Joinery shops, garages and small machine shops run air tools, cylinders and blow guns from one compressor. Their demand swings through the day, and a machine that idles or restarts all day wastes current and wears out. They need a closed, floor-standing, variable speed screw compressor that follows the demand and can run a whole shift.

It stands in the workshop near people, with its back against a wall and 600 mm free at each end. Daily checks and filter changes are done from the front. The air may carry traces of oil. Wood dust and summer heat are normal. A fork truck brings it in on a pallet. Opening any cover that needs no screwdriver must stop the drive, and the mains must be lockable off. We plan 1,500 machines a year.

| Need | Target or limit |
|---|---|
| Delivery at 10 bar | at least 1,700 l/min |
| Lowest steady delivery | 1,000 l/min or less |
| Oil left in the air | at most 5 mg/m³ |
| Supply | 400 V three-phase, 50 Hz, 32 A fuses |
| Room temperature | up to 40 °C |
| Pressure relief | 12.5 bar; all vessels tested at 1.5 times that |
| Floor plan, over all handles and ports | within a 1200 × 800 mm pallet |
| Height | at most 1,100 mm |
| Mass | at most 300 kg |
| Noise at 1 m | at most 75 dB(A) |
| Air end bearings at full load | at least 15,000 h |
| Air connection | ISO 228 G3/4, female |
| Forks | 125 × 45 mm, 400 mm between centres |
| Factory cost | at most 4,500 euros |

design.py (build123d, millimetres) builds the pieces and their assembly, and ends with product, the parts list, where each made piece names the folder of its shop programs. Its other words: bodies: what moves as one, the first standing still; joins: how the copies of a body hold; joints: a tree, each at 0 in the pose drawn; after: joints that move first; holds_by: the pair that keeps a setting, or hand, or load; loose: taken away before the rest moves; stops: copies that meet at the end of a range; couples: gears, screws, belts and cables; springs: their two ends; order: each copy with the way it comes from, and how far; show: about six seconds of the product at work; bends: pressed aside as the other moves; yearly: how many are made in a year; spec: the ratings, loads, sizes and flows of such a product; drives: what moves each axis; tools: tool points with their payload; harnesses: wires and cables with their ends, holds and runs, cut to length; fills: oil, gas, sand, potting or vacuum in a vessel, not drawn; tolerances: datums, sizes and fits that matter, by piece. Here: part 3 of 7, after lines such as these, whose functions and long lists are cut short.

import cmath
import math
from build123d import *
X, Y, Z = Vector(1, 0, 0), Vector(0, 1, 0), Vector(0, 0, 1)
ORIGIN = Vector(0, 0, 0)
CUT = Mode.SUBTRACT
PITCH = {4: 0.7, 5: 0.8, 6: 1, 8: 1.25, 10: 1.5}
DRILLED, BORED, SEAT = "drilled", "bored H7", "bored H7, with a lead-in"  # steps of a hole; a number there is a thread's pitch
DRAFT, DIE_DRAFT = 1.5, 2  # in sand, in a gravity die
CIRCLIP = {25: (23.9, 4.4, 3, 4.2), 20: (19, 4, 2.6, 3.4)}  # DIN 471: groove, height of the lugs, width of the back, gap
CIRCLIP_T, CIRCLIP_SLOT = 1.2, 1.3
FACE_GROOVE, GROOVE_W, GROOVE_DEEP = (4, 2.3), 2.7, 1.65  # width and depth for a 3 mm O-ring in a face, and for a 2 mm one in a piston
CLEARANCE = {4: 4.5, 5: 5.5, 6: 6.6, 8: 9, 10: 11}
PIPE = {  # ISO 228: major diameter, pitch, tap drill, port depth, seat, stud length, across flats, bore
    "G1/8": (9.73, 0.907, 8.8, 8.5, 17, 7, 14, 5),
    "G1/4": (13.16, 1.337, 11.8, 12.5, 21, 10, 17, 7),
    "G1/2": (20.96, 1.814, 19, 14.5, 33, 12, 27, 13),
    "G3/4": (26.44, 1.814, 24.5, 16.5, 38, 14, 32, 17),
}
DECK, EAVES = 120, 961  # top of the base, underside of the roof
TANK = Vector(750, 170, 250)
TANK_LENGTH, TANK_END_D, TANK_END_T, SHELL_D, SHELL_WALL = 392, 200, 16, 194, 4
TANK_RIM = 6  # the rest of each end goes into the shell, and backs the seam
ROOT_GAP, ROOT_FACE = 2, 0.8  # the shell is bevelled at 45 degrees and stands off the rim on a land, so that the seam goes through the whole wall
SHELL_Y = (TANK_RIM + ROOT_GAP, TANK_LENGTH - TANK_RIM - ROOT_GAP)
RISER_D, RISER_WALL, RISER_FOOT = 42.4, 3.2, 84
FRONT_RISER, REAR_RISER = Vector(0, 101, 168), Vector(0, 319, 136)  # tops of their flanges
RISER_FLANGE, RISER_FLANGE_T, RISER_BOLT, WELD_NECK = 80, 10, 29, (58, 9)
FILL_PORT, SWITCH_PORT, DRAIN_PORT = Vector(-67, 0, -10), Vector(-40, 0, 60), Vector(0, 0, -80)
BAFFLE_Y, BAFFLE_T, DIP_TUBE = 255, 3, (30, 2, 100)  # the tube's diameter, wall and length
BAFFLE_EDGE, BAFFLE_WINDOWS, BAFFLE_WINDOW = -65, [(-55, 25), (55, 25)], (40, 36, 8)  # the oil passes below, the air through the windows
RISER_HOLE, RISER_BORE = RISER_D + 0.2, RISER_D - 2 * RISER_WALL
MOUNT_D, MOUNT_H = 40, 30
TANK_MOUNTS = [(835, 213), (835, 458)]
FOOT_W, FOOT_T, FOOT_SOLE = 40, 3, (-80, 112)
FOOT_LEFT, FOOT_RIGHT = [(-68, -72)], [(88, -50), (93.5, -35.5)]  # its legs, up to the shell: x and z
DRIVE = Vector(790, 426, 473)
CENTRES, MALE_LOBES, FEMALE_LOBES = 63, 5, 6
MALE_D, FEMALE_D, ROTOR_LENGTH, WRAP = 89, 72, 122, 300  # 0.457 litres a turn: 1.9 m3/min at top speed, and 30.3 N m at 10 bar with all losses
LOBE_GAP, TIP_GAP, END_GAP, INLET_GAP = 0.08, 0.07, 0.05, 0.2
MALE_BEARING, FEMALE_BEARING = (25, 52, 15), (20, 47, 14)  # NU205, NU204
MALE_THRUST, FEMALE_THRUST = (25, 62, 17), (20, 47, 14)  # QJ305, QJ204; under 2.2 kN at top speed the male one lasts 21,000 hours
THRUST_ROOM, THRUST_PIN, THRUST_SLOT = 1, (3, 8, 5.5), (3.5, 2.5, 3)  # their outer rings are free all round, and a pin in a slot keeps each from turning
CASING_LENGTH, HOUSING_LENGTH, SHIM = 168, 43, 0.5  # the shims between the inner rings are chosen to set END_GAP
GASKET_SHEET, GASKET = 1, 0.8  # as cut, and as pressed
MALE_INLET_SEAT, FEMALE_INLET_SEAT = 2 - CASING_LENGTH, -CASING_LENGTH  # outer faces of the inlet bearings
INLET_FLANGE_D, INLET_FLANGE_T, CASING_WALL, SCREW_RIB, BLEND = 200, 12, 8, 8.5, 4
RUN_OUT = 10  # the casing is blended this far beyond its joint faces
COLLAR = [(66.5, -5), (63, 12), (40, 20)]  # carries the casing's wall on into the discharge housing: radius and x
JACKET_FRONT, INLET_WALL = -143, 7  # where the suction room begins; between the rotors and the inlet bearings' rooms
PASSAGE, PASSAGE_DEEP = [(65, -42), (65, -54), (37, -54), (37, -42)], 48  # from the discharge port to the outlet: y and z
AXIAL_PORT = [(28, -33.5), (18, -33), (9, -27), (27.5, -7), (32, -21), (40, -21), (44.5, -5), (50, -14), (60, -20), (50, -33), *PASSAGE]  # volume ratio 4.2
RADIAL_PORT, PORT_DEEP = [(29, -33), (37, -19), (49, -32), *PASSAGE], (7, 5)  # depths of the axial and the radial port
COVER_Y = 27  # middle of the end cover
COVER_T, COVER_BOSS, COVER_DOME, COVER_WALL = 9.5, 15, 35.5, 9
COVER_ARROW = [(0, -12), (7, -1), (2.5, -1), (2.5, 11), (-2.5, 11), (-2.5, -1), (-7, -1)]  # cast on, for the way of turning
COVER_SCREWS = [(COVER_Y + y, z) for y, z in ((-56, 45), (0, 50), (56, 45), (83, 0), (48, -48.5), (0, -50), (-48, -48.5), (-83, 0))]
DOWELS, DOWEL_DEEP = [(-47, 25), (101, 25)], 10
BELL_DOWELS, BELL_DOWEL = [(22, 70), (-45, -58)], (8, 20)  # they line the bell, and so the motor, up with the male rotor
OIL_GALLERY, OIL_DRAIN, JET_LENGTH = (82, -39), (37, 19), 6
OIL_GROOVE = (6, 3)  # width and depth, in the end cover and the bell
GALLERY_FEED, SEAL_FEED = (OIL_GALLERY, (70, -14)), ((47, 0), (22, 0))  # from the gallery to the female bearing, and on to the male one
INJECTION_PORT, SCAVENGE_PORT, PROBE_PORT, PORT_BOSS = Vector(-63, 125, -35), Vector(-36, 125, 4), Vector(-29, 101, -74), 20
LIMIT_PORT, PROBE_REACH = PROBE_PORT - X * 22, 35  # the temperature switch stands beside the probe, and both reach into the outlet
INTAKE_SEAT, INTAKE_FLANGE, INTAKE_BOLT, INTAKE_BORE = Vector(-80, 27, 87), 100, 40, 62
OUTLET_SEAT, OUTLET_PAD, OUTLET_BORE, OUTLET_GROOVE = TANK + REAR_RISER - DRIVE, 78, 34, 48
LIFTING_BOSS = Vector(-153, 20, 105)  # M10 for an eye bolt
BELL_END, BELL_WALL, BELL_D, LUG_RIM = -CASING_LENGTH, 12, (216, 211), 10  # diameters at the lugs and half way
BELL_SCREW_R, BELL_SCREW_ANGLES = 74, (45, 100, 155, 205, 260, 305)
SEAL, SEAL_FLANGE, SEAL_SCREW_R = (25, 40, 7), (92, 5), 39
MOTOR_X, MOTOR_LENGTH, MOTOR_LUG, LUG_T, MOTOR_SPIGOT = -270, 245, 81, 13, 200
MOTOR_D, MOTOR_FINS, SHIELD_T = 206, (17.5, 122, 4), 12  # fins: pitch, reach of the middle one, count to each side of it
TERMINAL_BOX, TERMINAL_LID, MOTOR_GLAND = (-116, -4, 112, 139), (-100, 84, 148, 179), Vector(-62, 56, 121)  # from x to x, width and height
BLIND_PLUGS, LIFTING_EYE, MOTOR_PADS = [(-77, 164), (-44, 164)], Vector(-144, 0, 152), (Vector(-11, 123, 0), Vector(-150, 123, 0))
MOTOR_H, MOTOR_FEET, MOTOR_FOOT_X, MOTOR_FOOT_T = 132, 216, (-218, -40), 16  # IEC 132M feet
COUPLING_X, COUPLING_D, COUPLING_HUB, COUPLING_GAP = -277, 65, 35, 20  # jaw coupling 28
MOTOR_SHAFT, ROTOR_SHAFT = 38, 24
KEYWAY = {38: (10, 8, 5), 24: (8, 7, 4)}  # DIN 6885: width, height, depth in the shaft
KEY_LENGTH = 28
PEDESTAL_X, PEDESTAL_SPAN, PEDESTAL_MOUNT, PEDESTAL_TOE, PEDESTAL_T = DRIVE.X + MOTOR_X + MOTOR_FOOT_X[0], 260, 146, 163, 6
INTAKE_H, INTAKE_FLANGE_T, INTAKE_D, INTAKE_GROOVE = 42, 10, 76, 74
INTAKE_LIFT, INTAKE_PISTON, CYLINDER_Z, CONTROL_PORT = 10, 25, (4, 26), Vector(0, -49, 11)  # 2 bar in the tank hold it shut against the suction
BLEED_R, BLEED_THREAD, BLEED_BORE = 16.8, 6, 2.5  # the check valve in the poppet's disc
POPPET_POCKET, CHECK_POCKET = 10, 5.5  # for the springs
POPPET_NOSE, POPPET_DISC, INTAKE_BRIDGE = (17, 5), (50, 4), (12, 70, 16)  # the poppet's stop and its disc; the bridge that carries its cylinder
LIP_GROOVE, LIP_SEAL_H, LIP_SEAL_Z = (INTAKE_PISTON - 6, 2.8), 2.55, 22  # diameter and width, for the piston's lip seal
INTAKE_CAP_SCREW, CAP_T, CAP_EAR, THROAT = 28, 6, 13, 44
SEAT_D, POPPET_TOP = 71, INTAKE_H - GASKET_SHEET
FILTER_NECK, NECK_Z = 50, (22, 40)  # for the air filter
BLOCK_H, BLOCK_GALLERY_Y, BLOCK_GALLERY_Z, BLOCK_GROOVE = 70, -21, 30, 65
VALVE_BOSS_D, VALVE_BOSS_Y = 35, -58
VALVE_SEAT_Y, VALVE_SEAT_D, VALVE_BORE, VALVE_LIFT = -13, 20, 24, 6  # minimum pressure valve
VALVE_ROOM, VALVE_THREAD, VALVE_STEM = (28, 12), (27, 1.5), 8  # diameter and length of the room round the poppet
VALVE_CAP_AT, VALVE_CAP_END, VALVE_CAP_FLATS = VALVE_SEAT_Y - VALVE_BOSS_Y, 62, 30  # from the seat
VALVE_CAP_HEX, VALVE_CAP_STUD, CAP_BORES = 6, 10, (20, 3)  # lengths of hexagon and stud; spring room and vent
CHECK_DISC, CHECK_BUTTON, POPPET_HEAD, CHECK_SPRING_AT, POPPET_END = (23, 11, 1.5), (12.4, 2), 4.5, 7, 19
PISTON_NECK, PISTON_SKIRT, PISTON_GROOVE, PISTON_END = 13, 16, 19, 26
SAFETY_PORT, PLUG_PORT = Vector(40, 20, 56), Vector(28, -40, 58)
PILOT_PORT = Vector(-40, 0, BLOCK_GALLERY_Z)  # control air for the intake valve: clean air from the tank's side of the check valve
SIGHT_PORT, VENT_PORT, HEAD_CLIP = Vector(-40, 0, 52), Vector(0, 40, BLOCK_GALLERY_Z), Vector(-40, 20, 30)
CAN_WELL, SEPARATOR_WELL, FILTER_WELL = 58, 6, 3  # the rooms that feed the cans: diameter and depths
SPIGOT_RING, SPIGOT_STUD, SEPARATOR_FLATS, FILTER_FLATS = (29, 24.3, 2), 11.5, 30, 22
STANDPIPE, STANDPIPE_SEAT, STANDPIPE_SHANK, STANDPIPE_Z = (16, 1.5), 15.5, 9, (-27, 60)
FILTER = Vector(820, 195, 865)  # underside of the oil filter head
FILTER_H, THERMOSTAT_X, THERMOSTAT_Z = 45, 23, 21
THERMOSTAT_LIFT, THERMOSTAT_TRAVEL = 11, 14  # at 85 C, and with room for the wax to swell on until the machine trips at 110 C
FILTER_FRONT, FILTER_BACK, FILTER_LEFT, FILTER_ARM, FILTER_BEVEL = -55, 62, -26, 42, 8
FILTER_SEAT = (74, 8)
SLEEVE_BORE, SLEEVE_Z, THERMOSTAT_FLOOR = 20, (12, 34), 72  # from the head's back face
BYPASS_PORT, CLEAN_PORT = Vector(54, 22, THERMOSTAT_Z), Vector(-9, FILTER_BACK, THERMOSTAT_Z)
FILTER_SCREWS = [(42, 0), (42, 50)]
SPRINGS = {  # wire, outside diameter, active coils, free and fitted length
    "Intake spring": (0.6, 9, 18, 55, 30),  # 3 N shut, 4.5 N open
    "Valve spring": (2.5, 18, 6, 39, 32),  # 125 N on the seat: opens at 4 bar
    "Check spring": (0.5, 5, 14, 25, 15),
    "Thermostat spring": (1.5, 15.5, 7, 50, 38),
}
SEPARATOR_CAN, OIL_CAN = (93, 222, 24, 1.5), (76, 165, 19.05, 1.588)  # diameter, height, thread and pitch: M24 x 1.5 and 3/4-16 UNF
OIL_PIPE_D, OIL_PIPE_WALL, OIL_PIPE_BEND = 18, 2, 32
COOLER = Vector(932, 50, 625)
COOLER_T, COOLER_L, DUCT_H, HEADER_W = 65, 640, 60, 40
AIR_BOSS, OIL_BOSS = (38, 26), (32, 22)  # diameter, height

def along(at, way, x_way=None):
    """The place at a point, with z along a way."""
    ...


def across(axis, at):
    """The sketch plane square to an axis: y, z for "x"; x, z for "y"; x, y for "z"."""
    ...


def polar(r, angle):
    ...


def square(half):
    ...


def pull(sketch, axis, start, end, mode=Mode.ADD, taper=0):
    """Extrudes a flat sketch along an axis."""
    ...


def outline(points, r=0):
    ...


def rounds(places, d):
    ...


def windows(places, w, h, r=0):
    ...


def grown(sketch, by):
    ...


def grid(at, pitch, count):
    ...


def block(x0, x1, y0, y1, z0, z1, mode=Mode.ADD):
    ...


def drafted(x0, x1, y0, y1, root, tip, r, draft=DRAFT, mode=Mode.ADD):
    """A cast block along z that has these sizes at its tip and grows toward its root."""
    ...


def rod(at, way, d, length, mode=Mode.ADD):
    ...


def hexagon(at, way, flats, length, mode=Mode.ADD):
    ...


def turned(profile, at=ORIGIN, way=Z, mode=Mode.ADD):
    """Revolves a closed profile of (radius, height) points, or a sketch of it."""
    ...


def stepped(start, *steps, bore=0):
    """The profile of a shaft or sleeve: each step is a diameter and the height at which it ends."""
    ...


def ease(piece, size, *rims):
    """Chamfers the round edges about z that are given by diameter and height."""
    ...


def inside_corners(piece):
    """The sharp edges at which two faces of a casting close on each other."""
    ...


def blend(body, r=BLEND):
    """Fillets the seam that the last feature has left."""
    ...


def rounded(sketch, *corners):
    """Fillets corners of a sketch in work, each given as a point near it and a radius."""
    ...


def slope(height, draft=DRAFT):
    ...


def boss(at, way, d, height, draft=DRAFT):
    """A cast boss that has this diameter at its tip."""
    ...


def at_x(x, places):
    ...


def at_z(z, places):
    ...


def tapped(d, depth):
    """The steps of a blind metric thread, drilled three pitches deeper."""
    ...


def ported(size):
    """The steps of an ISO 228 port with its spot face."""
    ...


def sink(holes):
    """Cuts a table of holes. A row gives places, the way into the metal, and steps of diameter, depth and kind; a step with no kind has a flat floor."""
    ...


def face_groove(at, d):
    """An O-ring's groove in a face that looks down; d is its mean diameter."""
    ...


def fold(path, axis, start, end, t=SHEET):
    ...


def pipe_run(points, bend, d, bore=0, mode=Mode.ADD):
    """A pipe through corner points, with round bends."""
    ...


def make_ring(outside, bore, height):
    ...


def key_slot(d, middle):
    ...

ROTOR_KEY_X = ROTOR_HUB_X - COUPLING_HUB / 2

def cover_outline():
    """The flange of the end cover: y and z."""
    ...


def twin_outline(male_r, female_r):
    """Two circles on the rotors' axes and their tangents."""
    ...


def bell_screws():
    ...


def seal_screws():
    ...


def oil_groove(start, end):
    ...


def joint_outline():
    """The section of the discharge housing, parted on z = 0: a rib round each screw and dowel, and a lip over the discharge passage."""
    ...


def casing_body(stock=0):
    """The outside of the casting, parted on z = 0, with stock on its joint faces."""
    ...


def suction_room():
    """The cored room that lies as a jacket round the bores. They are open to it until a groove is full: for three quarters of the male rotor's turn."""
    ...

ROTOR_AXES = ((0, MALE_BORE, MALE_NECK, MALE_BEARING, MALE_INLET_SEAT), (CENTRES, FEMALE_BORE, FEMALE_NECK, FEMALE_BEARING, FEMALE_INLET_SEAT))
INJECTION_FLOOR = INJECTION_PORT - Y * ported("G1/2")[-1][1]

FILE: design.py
CASING_BORES = [
    *[([Y * y], -X, (bore, ROTOR_LENGTH + INLET_GAP, BORED)) for y, bore, *_ in ROTOR_AXES],
    *[([Vector(-CASING_LENGTH, y, 0)], X, (d, CASING_LENGTH + seat + width, SEAT), (d - 6, CASING_LENGTH - ROTOR_LENGTH - INLET_WALL), (neck + 1, CASING_LENGTH - ROTOR_LENGTH)) for y, _, neck, (_, d, width), seat in ROTOR_AXES],
    ([OUTLET_SEAT], Z, (OUTLET_BORE, 44)),
]
CASING_HOLES = [
    (at_x(0, COVER_SCREWS), -X, *tapped(8, 14)),
    (at_x(0, DOWELS), -X, (6, DOWEL_DEEP, BORED), (5.8, DOWEL_DEEP + 2, DRILLED)),
    (at_x(-CASING_LENGTH, bell_screws()), X, *tapped(8, 15)),
    (at_x(-CASING_LENGTH, BELL_DOWELS), X, (BELL_DOWEL[0], DOWEL_DEEP, BORED), (BELL_DOWEL[0] - 0.2, DOWEL_DEEP + 2, DRILLED)),
    ([INTAKE_SEAT + at for at in square(INTAKE_BOLT)], -Z, *tapped(8, 14)),
    ([OUTLET_SEAT + at for at in square(RISER_BOLT)], Z, *tapped(10, 17)),
    ([LIFTING_BOSS], -Z, (22, 0), *tapped(10, 18)),
    ([INJECTION_PORT], -Y, *ported("G1/2")),
    ([INJECTION_FLOOR + (0, 1, 4)], Vector(0, *polar(1, 155)), (4, 23, DRILLED)),  # aimed at the female rotor, sprays 20 l/min
    ([INJECTION_FLOOR - Z * 4], -Y, (4, INJECTION_FLOOR.Y - OIL_GALLERY[0], DRILLED)),  # feeds the bearings' gallery
    ([SCAVENGE_PORT], -Y, *ported("G1/8"), (3, 28, DRILLED)),
    ([PROBE_PORT, LIMIT_PORT], -Y, *ported("G1/8"), (7, PROBE_REACH, DRILLED)),
]
JET_HOLES = [(at_x(x, [OIL_GALLERY]), way, *tapped(6, JET_LENGTH + 3)) for x, way in ((0, -X), (-CASING_LENGTH, X))]
GALLERY_HOLES = [(at, way, (5, CASING_LENGTH / 2 + 1, DRILLED)) for at, way, *_ in JET_HOLES]
PASSAGE_R, RADIAL_R, PORT_R = 5.5, 3.2, 2.2


def make_rotor_casing():
    with BuildPart() as casing:
        add(casing_body())
        add(suction_room(), mode=CUT)
        sink(CASING_BORES + CASING_HOLES + GALLERY_HOLES + JET_HOLES)
        pull(outline(PASSAGE, PASSAGE_R), "x", -PASSAGE_DEEP, 0, CUT)
        pull(outline(RADIAL_PORT, RADIAL_R), "x", -PORT_DEEP[1], 0, CUT)
        face_groove(OUTLET_SEAT, OUTLET_GROOVE)
    return casing.part


def housing_body(stock=0):
    """The discharge housing as cast, with stock on its joint faces."""
    with BuildSketch() as collar:
        add(outline([(0, COLLAR[0][1]), *COLLAR, (0, COLLAR[-1][1])]))
        rounded(collar, (COLLAR[1], BLEND))
    with BuildPart() as body:
        pull(joint_outline(), "x", COLLAR[0][1], HOUSING_LENGTH + stock)
        turned(collar.sketch, way=X)
        blend(body, BLEND - 1)
        split(bisect_by=across("x", -stock))
    return body.part


THRUST_AXES = ((0, MALE_THRUST), (CENTRES, FEMALE_THRUST))
THRUST_PINS = [(y, d / 2 + THRUST_ROOM - 0.2 - THRUST_PIN[0] / 2) for y, (_, d, _) in THRUST_AXES]
HOUSING_HOLES = [
    *[([Vector(HOUSING_LENGTH, y, 0)], -X, (ring + 2 * THRUST_ROOM, deep + SHIM), (d, deep + SHIM + width, SEAT), (d - 6, deep + SHIM + width + 1.5), (neck, HOUSING_LENGTH, BORED))
      for (y, _, neck, (_, d, width), _), (_, (_, ring, deep)) in zip(ROTOR_AXES, THRUST_AXES)],
    (at_x(HOUSING_LENGTH, COVER_SCREWS), -X, (CLEARANCE[8], HOUSING_LENGTH, DRILLED)),
    (at_x(HOUSING_LENGTH, [OIL_GALLERY, OIL_DRAIN]), -X, (5, HOUSING_LENGTH, DRILLED)),
    (at_x(HOUSING_LENGTH, DOWELS), -X, (6.5, HOUSING_LENGTH - 12, DRILLED)),
    (at_x(HOUSING_LENGTH, DOWELS), -X, (6, HOUSING_LENGTH, BORED)),
]


def make_discharge_housing():  # its face lies on the casing with a liquid flange sealant, so that the end gap holds
    with BuildPart() as housing:
        add(housing_body())
        sink(HOUSING_HOLES)
        pull(outline(AXIAL_PORT, PORT_R), "x", 0, PORT_DEEP[0], CUT)
    return housing.part


def cover_hollow():
    """The room round the lock nuts; its rim keeps the outer rings of the thrust bearings in."""
    with BuildPart() as hollow:
        loft([across("x", x) * twin_outline(25 - slope(x), 19 - slope(x)) for x in (0, COVER_DOME - COVER_WALL)], ruled=True)
        fillet(hollow.edges().group_by(Axis.X)[-1], 5)
    return hollow.part


def cover_body():
    """The outside of the end cover as cast, parted on its joint face."""
    with BuildPart() as body:
        loft([across("x", x) * windows([(COVER_Y, 0)], w, h, h / 2 - 2) for x, w, h in ((COVER_T, 130, 70), (COVER_DOME, 119, 60))], ruled=True)
        fillet(body.edges().group_by(Axis.X)[-1], 3)
        loft([across("x", x) * grown(cover_outline(), -slope(x)) for x in (0, COVER_T)], ruled=True)
        fillet(body.faces().filter_by(Axis.X).sort_by(Axis.X)[1].inner_wires()[0].edges(), 3)
        for at in at_x(COVER_T, COVER_SCREWS):
            boss(at, X, 15, COVER_BOSS - COVER_T, 2 * DRAFT)
        fillet([edge for edge in body.edges().filter_by_position(Axis.X, COVER_T - 0.1, COVER_T + 0.1) if edge.is_closed], 2)
        pull(windows([(COVER_Y - 17, 0)], 42, 22, 2), "x", COVER_DOME, COVER_DOME + 1, taper=30)  # pad for the type number
        pull(Pos(COVER_Y + 30, 0) * outline(COVER_ARROW), "x", COVER_DOME, COVER_DOME + 1, taper=30)
    return body.part


COVER_HOLES = [(at_x(0, COVER_SCREWS), X, (CLEARANCE[8], COVER_BOSS, DRILLED)), (at_x(0, THRUST_PINS), X, (THRUST_PIN[0], THRUST_PIN[2], BORED), (THRUST_PIN[0] - 0.2, THRUST_PIN[2] + 1))]


def make_end_cover():  # it lies on the discharge housing metal to metal, with a liquid flange sealant: no screw's force goes through a bearing
    with BuildPart() as cover:
        add(cover_body())
        add(cover_hollow(), mode=CUT)
        pull(oil_groove(*GALLERY_FEED), "x", 0, OIL_GROOVE[1], CUT)
        sink(COVER_HOLES)
    return cover.part


BELL_FLOOR, BELL_FACE, BELL_REGISTER = BELL_END - BELL_WALL, 2 * BELL_SCREW_R + 16, 6


def bell_hollow(stock=0):
    """The cored room round the coupling."""
    face, floor, r = MOTOR_X - stock, BELL_FLOOR - 2, MOTOR_SPIGOT / 2 - 3
    with BuildPart() as hollow:
        turned([(0, face), (r + slope(stock, 2 * DRAFT), face), (r - slope(floor - MOTOR_X, 2 * DRAFT), floor), (0, floor)], way=X)
        fillet(hollow.edges().sort_by(Axis.X)[-1], 8)
    return hollow.part


def bell_body(stock=0):
    """The outside of the bell housing as cast, parted on the motor's face."""
    face, lug, end = MOTOR_X - stock, MOTOR_X + LUG_T, BELL_END + stock
    (wide, waist), narrow, plate = (d / 2 for d in BELL_D), INLET_FLANGE_D / 2, 2 * (MOTOR_LUG + LUG_RIM)
    shoulder = lug + 2 * BLEND
    with BuildSketch() as outside:
        with BuildLine():
            ThreePointArc((wide, shoulder), (waist, (shoulder + BELL_END) / 2), (narrow, BELL_END))
            Polyline((narrow, BELL_END), (narrow - slope(RUN_OUT), BELL_END + RUN_OUT), (0, BELL_END + RUN_OUT), (0, face), (wide + slope(shoulder - face), face), (wide, shoulder))
        make_face()
    with BuildPart() as body:
        loft([across("x", x) * grown(windows([(0, 0)], plate, plate, 8), slope(lug - x)) for x in (face, lug)], ruled=True)
        fillet(body.edges().group_by(Axis.X)[-1], 2)
        turned(outside.sketch, way=X)
        blend(body, 2.2)
        split(bisect_by=across("x", end), keep=Keep.BOTTOM)
    return body.part


BELL_BORES = [
    ([X * MOTOR_X], X, (MOTOR_SPIGOT, BELL_REGISTER, SEAT)),
    ([X * BELL_FLOOR], X, (BELL_FACE, 0), (MALE_BEARING[1], BELL_WALL, SEAT)),
]
BELL_HOLES = [
    (at_x(MOTOR_X, square(MOTOR_LUG)), X, (8, LUG_T, PITCH[8])),
    (at_x(BELL_END, bell_screws()), -X, (CLEARANCE[8], BELL_WALL, DRILLED)),
    (at_x(BELL_END, seal_screws()), -X, (5, BELL_WALL, PITCH[5])),
    (at_x(BELL_END, BELL_DOWELS), -X, (BELL_DOWEL[0], BELL_WALL, BORED)),
    ([Vector(BELL_END, CENTRES, 0)], -X, (FEMALE_BEARING[1] - 7, 4.5)),  # oil pocket before the female rotor's bearing
]
WEEP_HOLE = [([Vector(ROTOR_KEY_X, 0, -106)], Z, (10, 14, DRILLED))]  # shows a leaking seal, and lets a key reach the hub's screw


def make_bell_housing():  # it carries the motor, so it too lies on the casing metal to metal, with a liquid flange sealant
    with BuildPart() as bell:
        add(bell_body())
        add(bell_hollow(), mode=CUT)
        sink(BELL_BORES + BELL_HOLES + WEEP_HOLE)
        for feed in (GALLERY_FEED, SEAL_FEED):
            pull(oil_groove(*feed), "x", BELL_END - OIL_GROOVE[1], BELL_END, CUT)
    return bell.part


SEAL_SPIGOT, SEAL_NOTCH = MALE_INLET_SEAT - BELL_FLOOR, 5
SEAL_HOLES = [(at_z(0, seal_screws()), -Z, (CLEARANCE[5], SEAL_FLANGE[1], DRILLED))]


def make_seal_housing():  # its spigot centres it in the bell and holds the bearing's outer ring
    (flange, t), spigot, mouth = SEAL_FLANGE, MALE_BEARING[1] - 0.1, SEAL[2] + 2
    with BuildPart() as housing:
        turned(stepped(-t, (flange, 0), (spigot, 3), (48.8, 3 + GROOVE_W), (spigot, SEAL_SPIGOT), bore=SEAL[0] + 2))
        turned(stepped(1, (SEAL[1], mouth), (MALE_BEARING[1] - 6, SEAL_SPIGOT)), mode=CUT)
        ease(housing, 0.5, (flange, -t), (spigot, SEAL_SPIGOT), (SEAL[1], mouth))
        pull(oil_groove(*SEAL_FEED), "z", SEAL_SPIGOT - SEAL_NOTCH, SEAL_SPIGOT, CUT)  # lets the oil in
        sink(SEAL_HOLES)
    return housing.part


def make_shaft_seal():
    with BuildPart() as seal:
        turned([(14, 0), (19.5, 0), (20, 0.5), (20, 7), (18, 7), (18, 2), (14.6, 2), (15, 6.5), (14, 6.5), (12.45, 5), (14, 2)])
    return seal.part


def make_bearing_outer(size, balls):
    bore, outside, width = size
    mean, element = (bore + outside) / 4, (outside - bore) / 4
    with BuildPart() as ring:
        turned(stepped(0, (outside, width), bore=2 * mean + (0.6 * element if balls else element + 0.1)))
        chamfer(ring.edges().filter_by(GeomType.CIRCLE).group_by(SortBy.RADIUS)[-1], 1)
        if balls:
            with Locations((0, 0, width / 2)):
                Torus(mean, element / 2 + 0.05, mode=CUT)
            slot, reach, deep = THRUST_SLOT
            block(-slot / 2, slot / 2, outside / 2 - reach, outside, width - deep, width, CUT)
    return ring.part


def make_bearing_inner(size, balls):
    """The inner ring with its balls or rollers."""
    bore, outside, width = size
    mean, element = (bore + outside) / 4, (outside - bore) / 4
    with BuildPart() as ring:
        turned(stepped(0, (2 * mean - 0.6 * element, width), bore=bore))
        ease(ring, 0.6, (bore, 0), (bore, width))
        with Locations((0, 0, width / 2)):
            with PolarLocations(mean, 12, 15):
                Sphere(element / 2) if balls else Cylinder(element / 2, 0.66 * width)
    return ring.part


def make_lock_nut(size):
    thread, _, outside, width = size
    with BuildPart() as nut:
        turned(stepped(0, (outside, width), bore=thread))
        ease(nut, 2.5, (outside, 0))
        with PolarLocations(outside / 2, 3, 60):
            Box(4, 5, 3 * width, mode=CUT)
        for way in (Vector(polar(1, 120 * k)) for k in range(3)):  # its locking screws, a little sunk
            turned(stepped(0, (width / 2, 1), (width / 4, 2)), way * outside / 2 + Z * 0.6 * width, -way, CUT)
    return nut.part


def make_circlip(shaft):
    groove, lug, back, gap = CIRCLIP[shaft]
    with BuildPart() as ring:
        with BuildSketch():
            with Locations((0, 0.2 * back)):
                Circle(groove / 2 + 0.8 * back)
            Rectangle(gap + 8, groove, align=(Align.CENTER, Align.MAX))
            Circle(groove / 2 + lug, mode=Mode.INTERSECT)
            Circle(groove / 2, mode=CUT)
            Rectangle(gap, groove, align=(Align.CENTER, Align.MAX), mode=CUT)
            with Locations(*[(s * (gap / 2 + 2), -groove / 2 - 0.35 * lug) for s in (-1, 1)]):
                Circle(1, mode=CUT)
        extrude(amount=CIRCLIP_T)
    return ring.part


def make_oil_jet():  # meters 1.3 l/min to the bearings at one end
    with BuildPart() as jet:
        add(make_set_screw(6, JET_LENGTH))
        rod(ORIGIN, -Z, 1, JET_LENGTH, CUT)
    return jet.part


# ================================================================ motor and coupling
def motor_fins():
    """The tapered fins of one side, which point to +y."""
    pitch, reach, count = MOTOR_FINS
    with BuildSketch() as fins:
        for k in range(-count, count + 1):
            at, tip = pitch * k, reach - 1.2 * k * k
            add(outline([(tip - 32, at - 2.5), (tip, at - 1), (tip, at + 1), (tip - 32, at + 2.5)]))
    return fins.sketch


def motor_foot():
    """The foot on the +y side, with a pocket round each bolt."""
    (back, front), sole, top, bolt = MOTOR_FOOT_X, -MOTOR_H, MOTOR_FOOT_T - MOTOR_H, MOTOR_FEET / 2
    with BuildPart() as foot:
        pull(outline([(bolt + 18, sole), (bolt + 18, top), (bolt + 15, top), (73, -86), (70, -68), (55, -80), (76, sole)]), "x", back - 18, front + 18)
        fillet(foot.edges().filter_by(Axis.Z), 4)
        for x, out in ((back, -1), (front, 1)):
            loft([across("z", z) * windows([(x + 30 * out, bolt + 30)], 94 + 2 * more, 94 + 2 * lean, 14) for z, more, lean in ((top, 0, 0), (-84, 2, 17))], ruled=True, mode=CUT)
            rod((x, bolt, sole), Z, 12, MOTOR_FOOT_T, CUT)
    return foot.part


def make_motor_case():
    (left, right, width, rim), (lid_left, lid_width, lid, roof) = TERMINAL_BOX, TERMINAL_LID
    back, side, front = -MOTOR_LENGTH, MOTOR_PADS[0].Y, -width / 2
    with BuildPart() as case:
        rod(ORIGIN, -X, MOTOR_D, MOTOR_LENGTH)
        for turn, end in ((0, -2), (90, left - 10), (180, -2), (270, -6)):
            pull(Rot(0, 0, turn) * motor_fins(), "x", back + SHIELD_T, end)
        pull(windows(square(MOTOR_LUG - 6), 28, 28, 8), "x", back, back + SHIELD_T)  # lugs of the end shield
        turned(stepped(0, (MOTOR_SPIGOT - 0.12, 4), bore=184), way=X)
        add([motor_foot(), motor_foot().mirror(Plane.XZ)])
        for s in (-1, 1):  # for feet at the sides
            boss((MOTOR_PADS[1].X, s * 100, 0), s * Y, 13, side - 100, 4)
            pull(windows([(MOTOR_PADS[0].X, 0)], 17, 18, 2), "y", s * 100, s * side)
        for at, way in ((MOTOR_PADS[0], -Y), (MOTOR_PADS[1], -Y), (MOTOR_PADS[0] - Y * 2 * side, Y)):
            rod(at, way, 6, 10, CUT)
        pull(windows([((left + right) / 2, 0)], right - left, width, 6), "z", 80, rim)  # terminal box
        pull(windows([((left + right) / 2 - 3, rim - 27)], right - left - 20, 46, 3), "y", front - 1.2, front + 5)
        pull(windows([((left + right) / 2, 0)], right - left - 2, width - 2, 5), "z", rim, rim + 1)  # its gasket and lid
        pull(windows([((left + right) / 2, 0)], right - left, width, 6), "z", rim + 1, lid)
        pull(windows([((lid_left + right) / 2, front + lid_width / 2)], right - lid_left, lid_width, 6), "z", lid, roof)
        chamfer(case.edges().group_by(Axis.Z)[-1], 1.5)
        for x, z in BLIND_PLUGS:
            rod((x, front, z), -Y, 24, 3)
            pull(windows([(x, z)], 17, 1.6), "y", front - 3, front - 1, CUT)
        turned(stepped(0, (14, 2), bore=5), (right, 0, 117), X)  # earthing point
        rod((LIFTING_EYE.X, 0, 100), Z, 24, LIFTING_EYE.Z - 118)
        with Locations(along(LIFTING_EYE, Y)):
            Torus(18, 4.5)
        turned(stepped(back, (40.2, -222), (170, -196), (121, -58), (170, -32), (40.2, -9), (184, 0)), way=X, mode=CUT)
        pull(rounds(square(MOTOR_LUG), CLEARANCE[8]), "x", back, 0, CUT)
        rod(MOTOR_GLAND, -Y, 25, 12, CUT)
    return case.part


def make_motor_cowl():
    with BuildPart() as cowl:
        turned([(0, -355), (108, -355), (129, -335), (129, -237), (127.5, -237), (127.5, -245), (112, -245), (112, -246.5), (127.5, -246.5), (127.5, -334.5), (107.5, -353.5), (0, -353.5)], way=X)
        pull(rounds(square(MOTOR_LUG), 18), "x", -247, -244, CUT)
        pull(windows([p for p in grid((0, 0), (40, 12), (5, 16)) if math.hypot(abs(p[0]) + 18, abs(p[1]) + 4) < 105], 36, 8), "x", -355, -353, CUT)
    return cowl.part


def make_motor_shaft():
    hub = COUPLING_X - MOTOR_X
    with BuildPart() as shaft:
        turned(stepped(-320, (50, -274), (200, -270), (40, -197), (120, -57), (40, hub), (MOTOR_SHAFT, hub + COUPLING_HUB)))
        with Locations((0, 0, -296)):  # its own cooling fan
            with PolarLocations(62, 7):
                Box(76, 2.5, 46)
        key_slot(MOTOR_SHAFT, hub + COUPLING_HUB / 2)
    return shaft.part


def jaws(count, start, inner, play):
    with BuildSketch() as sectors:
        for k in range(count):
            add(outline([(0, 0), *(polar(COUPLING_D, start + 360 * k / count + s * (11.25 - play)) for s in (-1, 1))]))
        Circle(COUPLING_D / 2, mode=Mode.INTERSECT)
        Circle(inner, mode=CUT)
    return sectors.sketch

def make_coupling_hub(bore, start):
    width, height, depth = KEYWAY[bore]
    with BuildPart() as hub:
        turned(stepped(0, (COUPLING_D, COUPLING_HUB), bore=bore))
        pull(jaws(4, start, 21.5, 0.3), "z", COUPLING_HUB, COUPLING_HUB + COUPLING_GAP - 2.5)
        block(0, bore / 2 + height - depth + 0.3, -width / 2, width / 2, 0, COUPLING_HUB, CUT)
        rod((0, 0, COUPLING_HUB / 2), X, 6, COUPLING_D, CUT)
    return hub.part


def make_spider():
    with BuildPart() as spider:
        pull(jaws(8, 22.5, 18, 0), "z", 2.5, COUPLING_GAP - 2.5)
        turned(stepped(2.5, (42, COUPLING_GAP - 2.5), bore=30))
        pull(rounds([polar(27, 22.5 + 90 * k) for k in range(4)], 4), "z", 0, COUPLING_GAP)  # pips that space the hubs
    return spider.part


def make_key(d):
    width, height, depth = KEYWAY[d]
    with BuildPart() as key:
        with BuildSketch(Plane.YZ.offset(d / 2 - depth)):
            SlotOverall(KEY_LENGTH, width, rotation=90)
        extrude(amount=height)
    return key.part


PEDESTAL_H = DRIVE.Z - MOTOR_H - DECK - MOUNT_H
PEDESTAL_HOLES = [(at_z(z, [(0, -y), (0, y)]), -Z, (CLEARANCE[bolt], PEDESTAL_T, DRILLED)) for z, y, bolt in ((PEDESTAL_H, MOTOR_FEET / 2, 10), (PEDESTAL_T, PEDESTAL_MOUNT, 8))]


def make_pedestal():
    half, top, t = PEDESTAL_SPAN / 2, PEDESTAL_H, PEDESTAL_T
    with BuildPart() as pedestal:
        fold([(PEDESTAL_TOE, t), (half, t), (half, top), (-half, top), (-half, t), (-PEDESTAL_TOE, t)], "x", -FOOT_W / 2, FOOT_W / 2, t)
        sink(PEDESTAL_HOLES)
    return pedestal.part


def make_mount_plate(z, way):
    with BuildPart() as plate:
        turned([(0, -23), (3, -23), (4, -22), (4, 0), (MOUNT_D / 2 - 0.3, 0), (MOUNT_D / 2 - 0.3, 2), (0, 2)], (0, 0, z), way)
    return plate.part


def make_mount_rubber():
    with BuildPart() as rubber:
        rod((0, 0, 2), Z, MOUNT_D, MOUNT_H - 4)
    return rubber.part


# ================================================================ separator tank
SHELL_HOLES = [([Vector(0, riser.Y, SHELL_D / 2) for riser in (FRONT_RISER, REAR_RISER)], -Z, (RISER_HOLE, 2 * SHELL_WALL))]
TANK_PORTS = [(places, Y, (PIPE[size][0], TANK_END_T, PIPE[size][1])) for places, size in (([ORIGIN, FILL_PORT], "G1/2"), ([SWITCH_PORT, DRAIN_PORT], "G1/4"))]


def shell_profile():
    (front, back), inside, bevel = SHELL_Y, SHELL_D / 2 - SHELL_WALL, SHELL_WALL - ROOT_FACE
    return [(inside, front), (inside + ROOT_FACE, front), (SHELL_D / 2, front + bevel), (SHELL_D / 2, back - bevel), (inside + ROOT_FACE, back), (inside, back)]


def make_tank_shell():  # rolled, with its seam at the bottom
    with BuildPart() as shell:
        turned(shell_profile(), way=Y)
        sink(SHELL_HOLES)
    return shell.part


def make_tank_end(ports=()):
    bore = SHELL_D - 2 * SHELL_WALL
    with BuildPart() as end:
        turned(stepped(0, (TANK_END_D, TANK_RIM), (bore + 2 * ROOT_FACE, SHELL_Y[0]), (bore - 0.7, TANK_END_T)), way=Y)
        rims = end.edges().group_by(Axis.Y)
        chamfer(rims[0] + rims[-1], 1)
        sink(ports)
    return end.part


def make_dip_tube():  # leads from the oil outlet down into the sump
    d, wall, length = DIP_TUBE
    with BuildPart() as tube:
        turned(stepped(-d, (d, length), bore=d - 2 * wall))
        split(bisect_by=Plane(ORIGIN, z_dir=Z - X))
    return tube.part


def make_baffle():  # turns the stream so that the oil drops out
    with BuildPart() as baffle:
        rod(ORIGIN, Y, SHELL_D - 2 * SHELL_WALL - 0.4, BAFFLE_T)
        split(bisect_by=across("z", BAFFLE_EDGE))
        pull(windows(BAFFLE_WINDOWS, *BAFFLE_WINDOW), "y", 0, BAFFLE_T, CUT)
    return baffle.part


def make_riser(top):
    return make_ring(RISER_D, RISER_BORE, top.Z - RISER_FOOT - RISER_FLANGE_T - WELD_NECK[1])


def flange_holes(bolt):
    return [(at_z(0, square(RISER_BOLT)), -Z, (CLEARANCE[bolt], RISER_FLANGE_T, DRILLED))]


def flange_outline():
    return windows([(0, 0)], RISER_FLANGE, RISER_FLANGE, 2)


def flange_profile(top=0):
    """A weld-neck flange as turned, out to its corners."""
    (d, length), under, corner = WELD_NECK, -RISER_FLANGE_T, math.ceil(RISER_FLANGE / math.sqrt(2))
    return [(RISER_BORE / 2, top), (corner, top), (corner, under), (d / 2, under), (RISER_D / 2, under - length + 1), (RISER_D / 2, under - length), (RISER_BORE / 2, under - length)]


def make_riser_flange(bolt):
    with BuildPart() as flange:
        turned(flange_profile())
        Box(RISER_FLANGE, RISER_FLANGE, RISER_FLANGE, mode=Mode.INTERSECT)
        sink(flange_holes(bolt))
    return flange.part


def make_tank_foot():
    sole = DECK + MOUNT_H - TANK.Z
    with BuildPart() as foot:
        fold([*FOOT_LEFT, *((x, sole) for x in FOOT_SOLE), *FOOT_RIGHT], "y", -FOOT_W / 2, FOOT_W / 2, FOOT_T)
        rod((TANK_MOUNTS[0][0] - TANK.X, 0, sole), Z, CLEARANCE[8], FOOT_T, CUT)
    return foot.part


# ================================================================ intake valve
def intake_casting():
    """The valve's body as cast, parted on its lower face."""
    half, (web, span, height) = INTAKE_FLANGE / 2, INTAKE_BRIDGE
    with BuildPart() as body:
        boss(ORIGIN, Z, INTAKE_D, INTAKE_H, DIE_DRAFT)
        for at in at_z(0, square(INTAKE_CAP_SCREW)):
            boss(at, Z, CAP_EAR, INTAKE_H, DIE_DRAFT)
        drafted(-half, half, -half, half, 0, INTAKE_FLANGE_T + 1, 10, DIE_DRAFT)
        drafted(-12, 12, CONTROL_PORT.Y - 1.5, -30, 0, 2 * CONTROL_PORT.Z, 2, DIE_DRAFT)
        fillet(inside_corners(body.part), 2)
        turned([(0, 0), (INTAKE_BORE / 2, 0), (INTAKE_BORE / 2 + slope(INTAKE_H, DIE_DRAFT), INTAKE_H), (0, INTAKE_H)], mode=CUT)
        drafted(-web / 2, web / 2, -span / 2, span / 2, 0, height, 1, DIE_DRAFT)  # bridge and cylinder for the poppet's piston
        boss(ORIGIN, Z, INTAKE_PISTON + 10, CYLINDER_Z[1], DIE_DRAFT)
        fillet(inside_corners(body.part).filter_by_position(Axis.X, -8, 8), 2.5)
    return body.part


INTAKE_HOLES = [
    ([Z * INTAKE_H], -Z, (SEAT_D + 1, GASKET)),
    ([Z * CYLINDER_Z[1]], -Z, (INTAKE_PISTON + 12, 0), (INTAKE_PISTON, CYLINDER_Z[1] - CYLINDER_Z[0], SEAT)),
    (at_z(INTAKE_FLANGE_T, square(INTAKE_BOLT)), -Z, (15, 0), (CLEARANCE[8], INTAKE_FLANGE_T, DRILLED)),
    (at_z(INTAKE_H, square(INTAKE_CAP_SCREW)), -Z, *tapped(5, 12)),
    ([CONTROL_PORT], Y, *ported("G1/8")),
    ([CONTROL_PORT - Z * 2], Y, (4, -CONTROL_PORT.Y - INTAKE_PISTON / 2 + 1, DRILLED)),
]


def make_intake_body():
    with BuildPart() as body:
        add(intake_casting())
        sink(INTAKE_HOLES)
        face_groove(ORIGIN, INTAKE_GROOVE)
    return body.part


def cap_casting(stock=0):
    """The valve's cap as cast, parted on its lower face; throat and neck are turned."""
    r, neck, throat, top = INTAKE_D / 2, FILTER_NECK / 2 + 1.5, THROAT / 2 - 1, NECK_Z[1] + stock
    with BuildSketch() as profile:
        add(outline([(throat - slope(top + stock, DIE_DRAFT), -stock), (r + slope(CAP_T + stock, DIE_DRAFT), -stock), (r, CAP_T), (neck + 1, CAP_T + 3), (neck, top), (throat, top)]))
        rounded(profile, ((neck, CAP_T + 3), BLEND))
    with BuildPart() as cap:
        turned(profile.sketch)
        for at in at_z(-stock, square(INTAKE_CAP_SCREW)):
            boss(at, Z, CAP_EAR, CAP_T + 1 + stock, DIE_DRAFT)
    return cap.part


CAP_HOLES = [(at_z(CAP_T, square(INTAKE_CAP_SCREW)), -Z, (10, 0), (CLEARANCE[5], CAP_T, DRILLED))]


def make_intake_cap():
    """Backs the poppet's seat, and has the neck for the air filter."""
    with BuildPart() as cap:
        add(cap_casting())
        rod(ORIGIN, Z, THROAT, NECK_Z[1], CUT)
        turned(stepped(NECK_Z[0], (INTAKE_D, NECK_Z[1]), bore=FILTER_NECK), mode=CUT)
        ease(cap, 1, (FILTER_NECK, NECK_Z[1]))
        sink(CAP_HOLES)
    return cap.part


def make_intake_seat():  # the cap presses its outer rim into the body's recess; its inner rim is the poppet's soft seat
    return make_ring(SEAT_D, THROAT, GASKET_SHEET)


BLEED_HOLE = [([Vector(BLEED_R, 0, POPPET_TOP)], -Z, (BLEED_THREAD, POPPET_DISC[1], PITCH[BLEED_THREAD]))]


def make_intake_poppet():  # suction opens it; its spring, and control air under its piston, shut it
    foot, piston, (head, t), (groove, width) = CYLINDER_Z[0] + INTAKE_LIFT, INTAKE_PISTON - 0.1, POPPET_DISC, LIP_GROOVE
    skirt = foot + POPPET_NOSE[1]
    with BuildPart() as poppet:
        turned(stepped(foot, (POPPET_NOSE[0], skirt), (piston, LIP_SEAL_Z), (groove, LIP_SEAL_Z + width), (piston, POPPET_TOP - t), (head, POPPET_TOP)))
        rod(Z * CYLINDER_Z[0], Z, POPPET_POCKET, SPRINGS["Intake spring"][4], CUT)
        ease(poppet, 0.5, (piston, skirt), (head, POPPET_TOP))
        sink(BLEED_HOLE)
    return poppet.part


def make_bleed_valve():  # feeds the rotors while the poppet is shut, and lets no air or oil back to the filter
    t = POPPET_DISC[1]
    with BuildPart() as valve:
        rod(ORIGIN, -Z, BLEED_THREAD, t)
        hexagon(ORIGIN, Z, 8, 8)
        rod(Z * 8, -Z, BLEED_BORE, 2, CUT)
        rod(Z * -t, Z, BLEED_BORE, t, CUT)
    return valve.part


def make_poppet_seal():  # its lips look toward the control air, and rub lightly enough for the spring
    inner, outer, web = LIP_GROOVE[0] / 2, INTAKE_PISTON / 2, LIP_SEAL_H / 2
    with BuildPart() as seal:
        turned([(inner - 0.2, 0), (inner + 0.6, 0), (inner + 1.1, web), (outer - 1.1, web), (outer - 0.5, 0), (outer + 0.2, 0), (outer - 0.2, LIP_SEAL_H), (inner, LIP_SEAL_H)])
    return seal.part


def make_spring(name):
    wire, outside, _, _, fitted = SPRINGS[name]
    return make_ring(outside, outside - 2 * wire, fitted)


def make_air_filter_housing():
    neck = (FILTER_NECK - 0.08) / 2  # pushed on tight, then clipped
    with BuildPart() as housing:
        turned([(neck, 0), (28, 0), (28, 20), (62, 20), (62, 118), (65, 118), (65, 132), (58, 140), (0, 140), (0, 137), (56, 137), (59.5, 130), (59.5, 23), (neck, 23)])
        pull(windows(grid((0, 70), (14, 0), (5, 1)), 8, 70), "x", -70, -40, CUT)
    return housing.part


def make_pleats(outside, bore, height, count):
    with BuildPart() as element:
        pull(outline([polar(outside / 2 - (outside - bore) * 0.35 * (k % 2), 180 * k / count) for k in range(2 * count)]), "z", 2, height - 2)
        for z in (0, height - 2):
            rod((0, 0, z), Z, outside + 1, 2)
        rod(ORIGIN, Z, bore, height - 2, CUT)
    return element.part


def make_hose_clip():
    with BuildPart() as clip:
        turned(stepped(0, (57.6, 9), bore=56))
        rod((-32, -10, 4.5), Y, 7.6, 20)
    return clip.part


# ================================================================ separator head with the minimum pressure valve
VALVE_MOUTH = Vector(0, VALVE_BOSS_Y, BLOCK_GALLERY_Z)
AIR_PORT = Vector(RISER_FLANGE / 2, BLOCK_GALLERY_Y, BLOCK_GALLERY_Z)
HEAD_HOLES = [
    ([ORIGIN], Z, (CAN_WELL - 2, 8)),
    (at_z(0, square(RISER_BOLT)), Z, (8, 12, PITCH[8]), (6.8, 14.5, DRILLED)),
    (at_z(BLOCK_H - SEPARATOR_WELL, [(-11, 18.5), (11, 18.5)]), -Z, (12, 57, DRILLED)),  # wet air goes up into the can
    (at_z(BLOCK_H - SEPARATOR_WELL, [(23.5, 3)]), -Z, (8, 57, DRILLED)),
    ([Z * BLOCK_H], -Z, (CAN_WELL, SEPARATOR_WELL), (SEPARATOR_CAN[2], 17.5, SEPARATOR_CAN[3]), (22.5, 20), (STANDPIPE_SEAT, -STANDPIPE_Z[0], SEAT), (13, BLOCK_H - BLOCK_GALLERY_Z, DRILLED)),  # clean air comes down the middle
    ([VALVE_MOUTH], Y, (VALVE_THREAD[0], 12, VALVE_THREAD[1]), (25.6, 14.5), (VALVE_BORE, VALVE_CAP_AT, SEAT), (VALVE_SEAT_D, 6 - VALVE_BOSS_Y)),
    ([AIR_PORT], -X, *ported("G3/4"), (14, AIR_PORT.X - 10)),
    ([AIR_PORT - X * RISER_FLANGE], X, *ported("G1/4"), (6, AIR_PORT.X - 12, DRILLED)),  # line pressure
    ([SAFETY_PORT], -X, *ported("G1/4"), (9, 27, DRILLED)),
    ([PLUG_PORT], Y, *ported("G1/8"), (6, 44, DRILLED)),  # test point for the tank's pressure
    ([SIGHT_PORT], X, *ported("G1/8"), (3, 30, DRILLED)),  # takes the oil that runs down round the standpipe
    ([PILOT_PORT], X, *ported("G1/8"), (5, 32, DRILLED)),
    ([VENT_PORT], -Y, *ported("G1/8"), (5, 36, DRILLED)),
    ([HEAD_CLIP], X, *tapped(6, 9)),
]


def make_separator_head():
    with BuildPart() as head:
        pull(flange_outline(), "z", 0, BLOCK_H)
        rod(VALVE_MOUTH, Y, VALVE_BOSS_D, -VALVE_BOSS_Y)
        sink(HEAD_HOLES)
        rod(VALVE_MOUTH + Y * VALVE_CAP_AT, -Y, *VALVE_ROOM, CUT)
        face_groove(ORIGIN, BLOCK_GROOVE)
    return head.part


def make_check_poppet():  # from the seat outward; its rubber disc is sprung over the button
    (head, neck, t), (button, height), stem = CHECK_DISC, CHECK_BUTTON, VALVE_STEM - 0.06
    with BuildPart() as poppet:
        turned(stepped(-height, (button, 0), (neck, t), (head, POPPET_HEAD), (stem, POPPET_END)))
        rod(Z * CHECK_SPRING_AT, Z, CHECK_POCKET, POPPET_END, CUT)
        ease(poppet, 0.4, (button, -height), (stem, POPPET_END))
    return poppet.part


def make_valve_piston():
    piston, floor = VALVE_BORE - 0.08, CHECK_SPRING_AT + SPRINGS["Check spring"][4]
    with BuildPart() as part:
        turned(stepped(POPPET_HEAD, (PISTON_NECK, PISTON_SKIRT), (piston, PISTON_GROOVE), (VALVE_BORE - 2 * GROOVE_DEEP, PISTON_GROOVE + GROOVE_W), (piston, PISTON_END)))
        rod(ORIGIN, Z, VALVE_STEM, floor, CUT)
        ease(part, 0.5, (VALVE_STEM, POPPET_HEAD), (piston, PISTON_SKIRT), (piston, PISTON_END))
        sink(STEM_VENT)
    return part.part


STEM_VENT = [([Vector(6.5, 0, 14)], -X, (1.5, 3, DRILLED))]


def make_valve_cap():  # the spring's room is open to the air through the small hole
    (d, pitch), at, nose = VALVE_THREAD, VALVE_CAP_AT, PISTON_END + VALVE_LIFT
    core = d - 1.6 * pitch
    with BuildPart() as cap:
        turned(stepped(nose, (core, at - VALVE_CAP_STUD), (d, at - 2 * pitch), (core, at), (VALVE_CAP_FLATS - 2, VALVE_CAP_END)))
        ease(cap, 1, (d, at - VALVE_CAP_STUD))
        ease(cap, 2, (VALVE_CAP_FLATS - 2, VALVE_CAP_END))
        hexagon(Z * at, Z, VALVE_CAP_FLATS, VALVE_CAP_HEX)
        turned(stepped(nose, (CAP_BORES[0], PISTON_END + SPRINGS["Valve spring"][4]), (CAP_BORES[1], VALVE_CAP_END)), mode=CUT)
    return cap.part


def make_spigot(can, flats, seat, stud, bore):
    """The double nipple that a can is spun on, from the face under the can; its hexagon bears at seat."""
    d, pitch = can[2:]
    core, top, end = round(d - 1.6 * pitch, 1), 2, 16
    with BuildPart() as spigot:
        turned(stepped(seat - stud, (d, seat - 3), (core, top + 3), (d, end)))
        ease(spigot, 1, (d, seat - stud), (d, end))
        hexagon(Z * seat, Z, flats, top - seat)
        rod(Z * end, -Z, bore, end - seat + stud, CUT)
    return spigot.part


def make_separator_spigot():  # the oil that the element catches runs down between its bore and the standpipe
    return make_spigot(SEPARATOR_CAN, SEPARATOR_FLATS, SPIGOT_RING[2] - SEPARATOR_WELL, SPIGOT_STUD, STANDPIPE[0] + 2)


def make_filter_spigot():
    return make_spigot(OIL_CAN, FILTER_FLATS, -FILTER_WELL, SPIGOT_STUD, 12)


def make_standpipe():  # takes the clean air from above the oil in the element
    (d, wall), (foot, top), shank = STANDPIPE, STANDPIPE_Z, STANDPIPE_SEAT + 0.05
    with BuildPart() as pipe:
        turned(stepped(foot, (shank, foot + STANDPIPE_SHANK), (d, top), bore=d - 2 * wall))
        ease(pipe, 0.4, (shank, foot))
    return pipe.part


def make_can(size, rise, knuckle):
    d, height, thread, _ = size
    foot, plate, wall = 2.5, 12, 0.8

    def shell(inset, floor):
        r, crown = d / 2 - inset, height - inset
        with BuildSketch() as shape:
            with BuildLine():
                Polyline((0, crown), (0, floor), (r, floor), (r, crown - rise))
                TangentArc((0, crown), (r, crown - rise), tangent=(1, 0))
            make_face()
            rounded(shape, ((r, crown - rise), knuckle - inset))
        return shape.sketch

    with BuildPart() as can:
        turned(shell(0, foot))
        turned(shell(wall, plate), mode=CUT)
        rod(ORIGIN, Z, thread, plate, CUT)
        turned(stepped(foot, (d + 2, 7), bore=d - wall))  # rolled seam
        pull(rounds([polar(24, 45 * k) for k in range(8)], 7), "z", 0, plate, CUT)
        turned(stepped(plate, (34, 18), bore=thread + 2))  # seat of the element
    return can.part


# ================================================================ oil filter head with the thermostat
FILTER_HOLES = [
    ([ORIGIN], Z, (CAN_WELL, FILTER_WELL), (OIL_CAN[2], 16.5, OIL_CAN[3]), (17.5, 30)),  # clean oil comes up the middle
    ([Vector(THERMOSTAT_X, 0, FILTER_WELL)], Z, (11, THERMOSTAT_Z - FILTER_WELL, DRILLED)),  # down into the can
    ([Vector(THERMOSTAT_X, FILTER_BACK, THERMOSTAT_Z)], -Y, (24, 14.5, 1.5), (22.5, 15.5), (SLEEVE_BORE, SLEEVE_Z[1] + THERMOSTAT_TRAVEL, SEAT), (17, THERMOSTAT_FLOOR)),
    ([Vector(THERMOSTAT_X, FILTER_FRONT, THERMOSTAT_Z)], Y, *ported("G1/2"), (12, FILTER_BACK - FILTER_FRONT - THERMOSTAT_FLOOR + 1, DRILLED)),  # from the cooler
    ([BYPASS_PORT], -X, *ported("G1/2"), (9, BYPASS_PORT.X - THERMOSTAT_X - 5, DRILLED)),
    ([CLEAN_PORT], -Y, *ported("G1/2")),
    ([CLEAN_PORT + Z * 3], -Y, (12, FILTER_BACK, DRILLED)),
    ([Z * FILTER_H], -Z, *ported("G1/8"), (6, 17, DRILLED)),  # test point for the oil's pressure
    (at_z(FILTER_H, FILTER_SCREWS), -Z, *tapped(6, 15)),
]


def filter_outline():
    """The head seen from above: the block, and the arm that takes the pipe from the cooler."""
    left, right, knee = THERMOSTAT_X - FILTER_ARM / 2, THERMOSTAT_X + FILTER_ARM / 2, -14
    with BuildSketch() as shape:
        add(outline([(left, FILTER_FRONT), (right, FILTER_FRONT), (right, knee - 20), (BYPASS_PORT.X, knee), (BYPASS_PORT.X, FILTER_BACK), (FILTER_LEFT, FILTER_BACK), (FILTER_LEFT, knee), (left, knee)]))
        fillet([shape.vertices().sort_by_distance(at)[0] for at in ((left, knee), (right, knee - 20))], 11)
    return shape.sketch


def filter_foot():
    """The same with the round seat of the can, blended for the cutter."""
    return grown(grown(filter_outline() + rounds([(0, 0)], FILTER_SEAT[0]), 11), -11)


def make_filter_head():
    with BuildPart() as head:
        pull(filter_outline(), "z", 0, FILTER_H)
        chamfer(head.edges().group_by(Axis.Z)[-1].sort_by(Axis.X)[0], FILTER_BEVEL)
        pull(filter_foot(), "z", 0, FILTER_SEAT[1])
        sink(FILTER_HOLES)
    return head.part


SLEEVE_ROOM, SLEEVE_FLOOR, WAX_THREAD = SLEEVE_BORE - 4, SLEEVE_Z[1] - 7, (8, 1)
BALANCE_HOLES = [(at_z(SLEEVE_Z[1], [polar(6.2, 90 * k) for k in range(4)]), -Z, (2.5, 7, DRILLED))]


def make_thermostat_sleeve():  # from the head's back face inward; hot, it covers the bypass
    (start, end), d = SLEEVE_Z, SLEEVE_BORE - 0.06
    with BuildPart() as sleeve:
        turned(stepped(start, (d, end), bore=WAX_THREAD[0]))
        rod(ORIGIN, Z, SLEEVE_ROOM, SLEEVE_FLOOR, CUT)
        ease(sleeve, 0.3, (d, start), (d, end))
        sink(BALANCE_HOLES)
    return sleeve.part


def make_wax_element():
    with BuildPart() as element:
        turned(stepped(20, (9.6, 27), (8, 34), (6.8, 54)))
        rod((0, 0, 20), Z, 3.1, 22, CUT)
    return element.part


def make_plug(thread, length, head, height):
    with BuildPart() as plug:
        turned(stepped(-length, (thread, 0), (head, height)))
        hexagon((0, 0, height), -Z, round(thread / 2), height + 2, CUT)
    return plug.part


OIL_PIPE_LEGS = COOLER.X - OIL_BOSS[1] - 6 - FILTER.X - THERMOSTAT_X, FILTER.Y + FILTER_FRONT - 6 - COOLER.Y - HEADER_W / 2


def make_oil_pipe():
    """From the cooler's oil outlet round to the filter head; the origin is its corner."""
    with BuildPart() as pipe:
        pipe_run([X * OIL_PIPE_LEGS[0], ORIGIN, Y * OIL_PIPE_LEGS[1]], OIL_PIPE_BEND, OIL_PIPE_D, OIL_PIPE_D - 2 * OIL_PIPE_WALL)
    return pipe.part
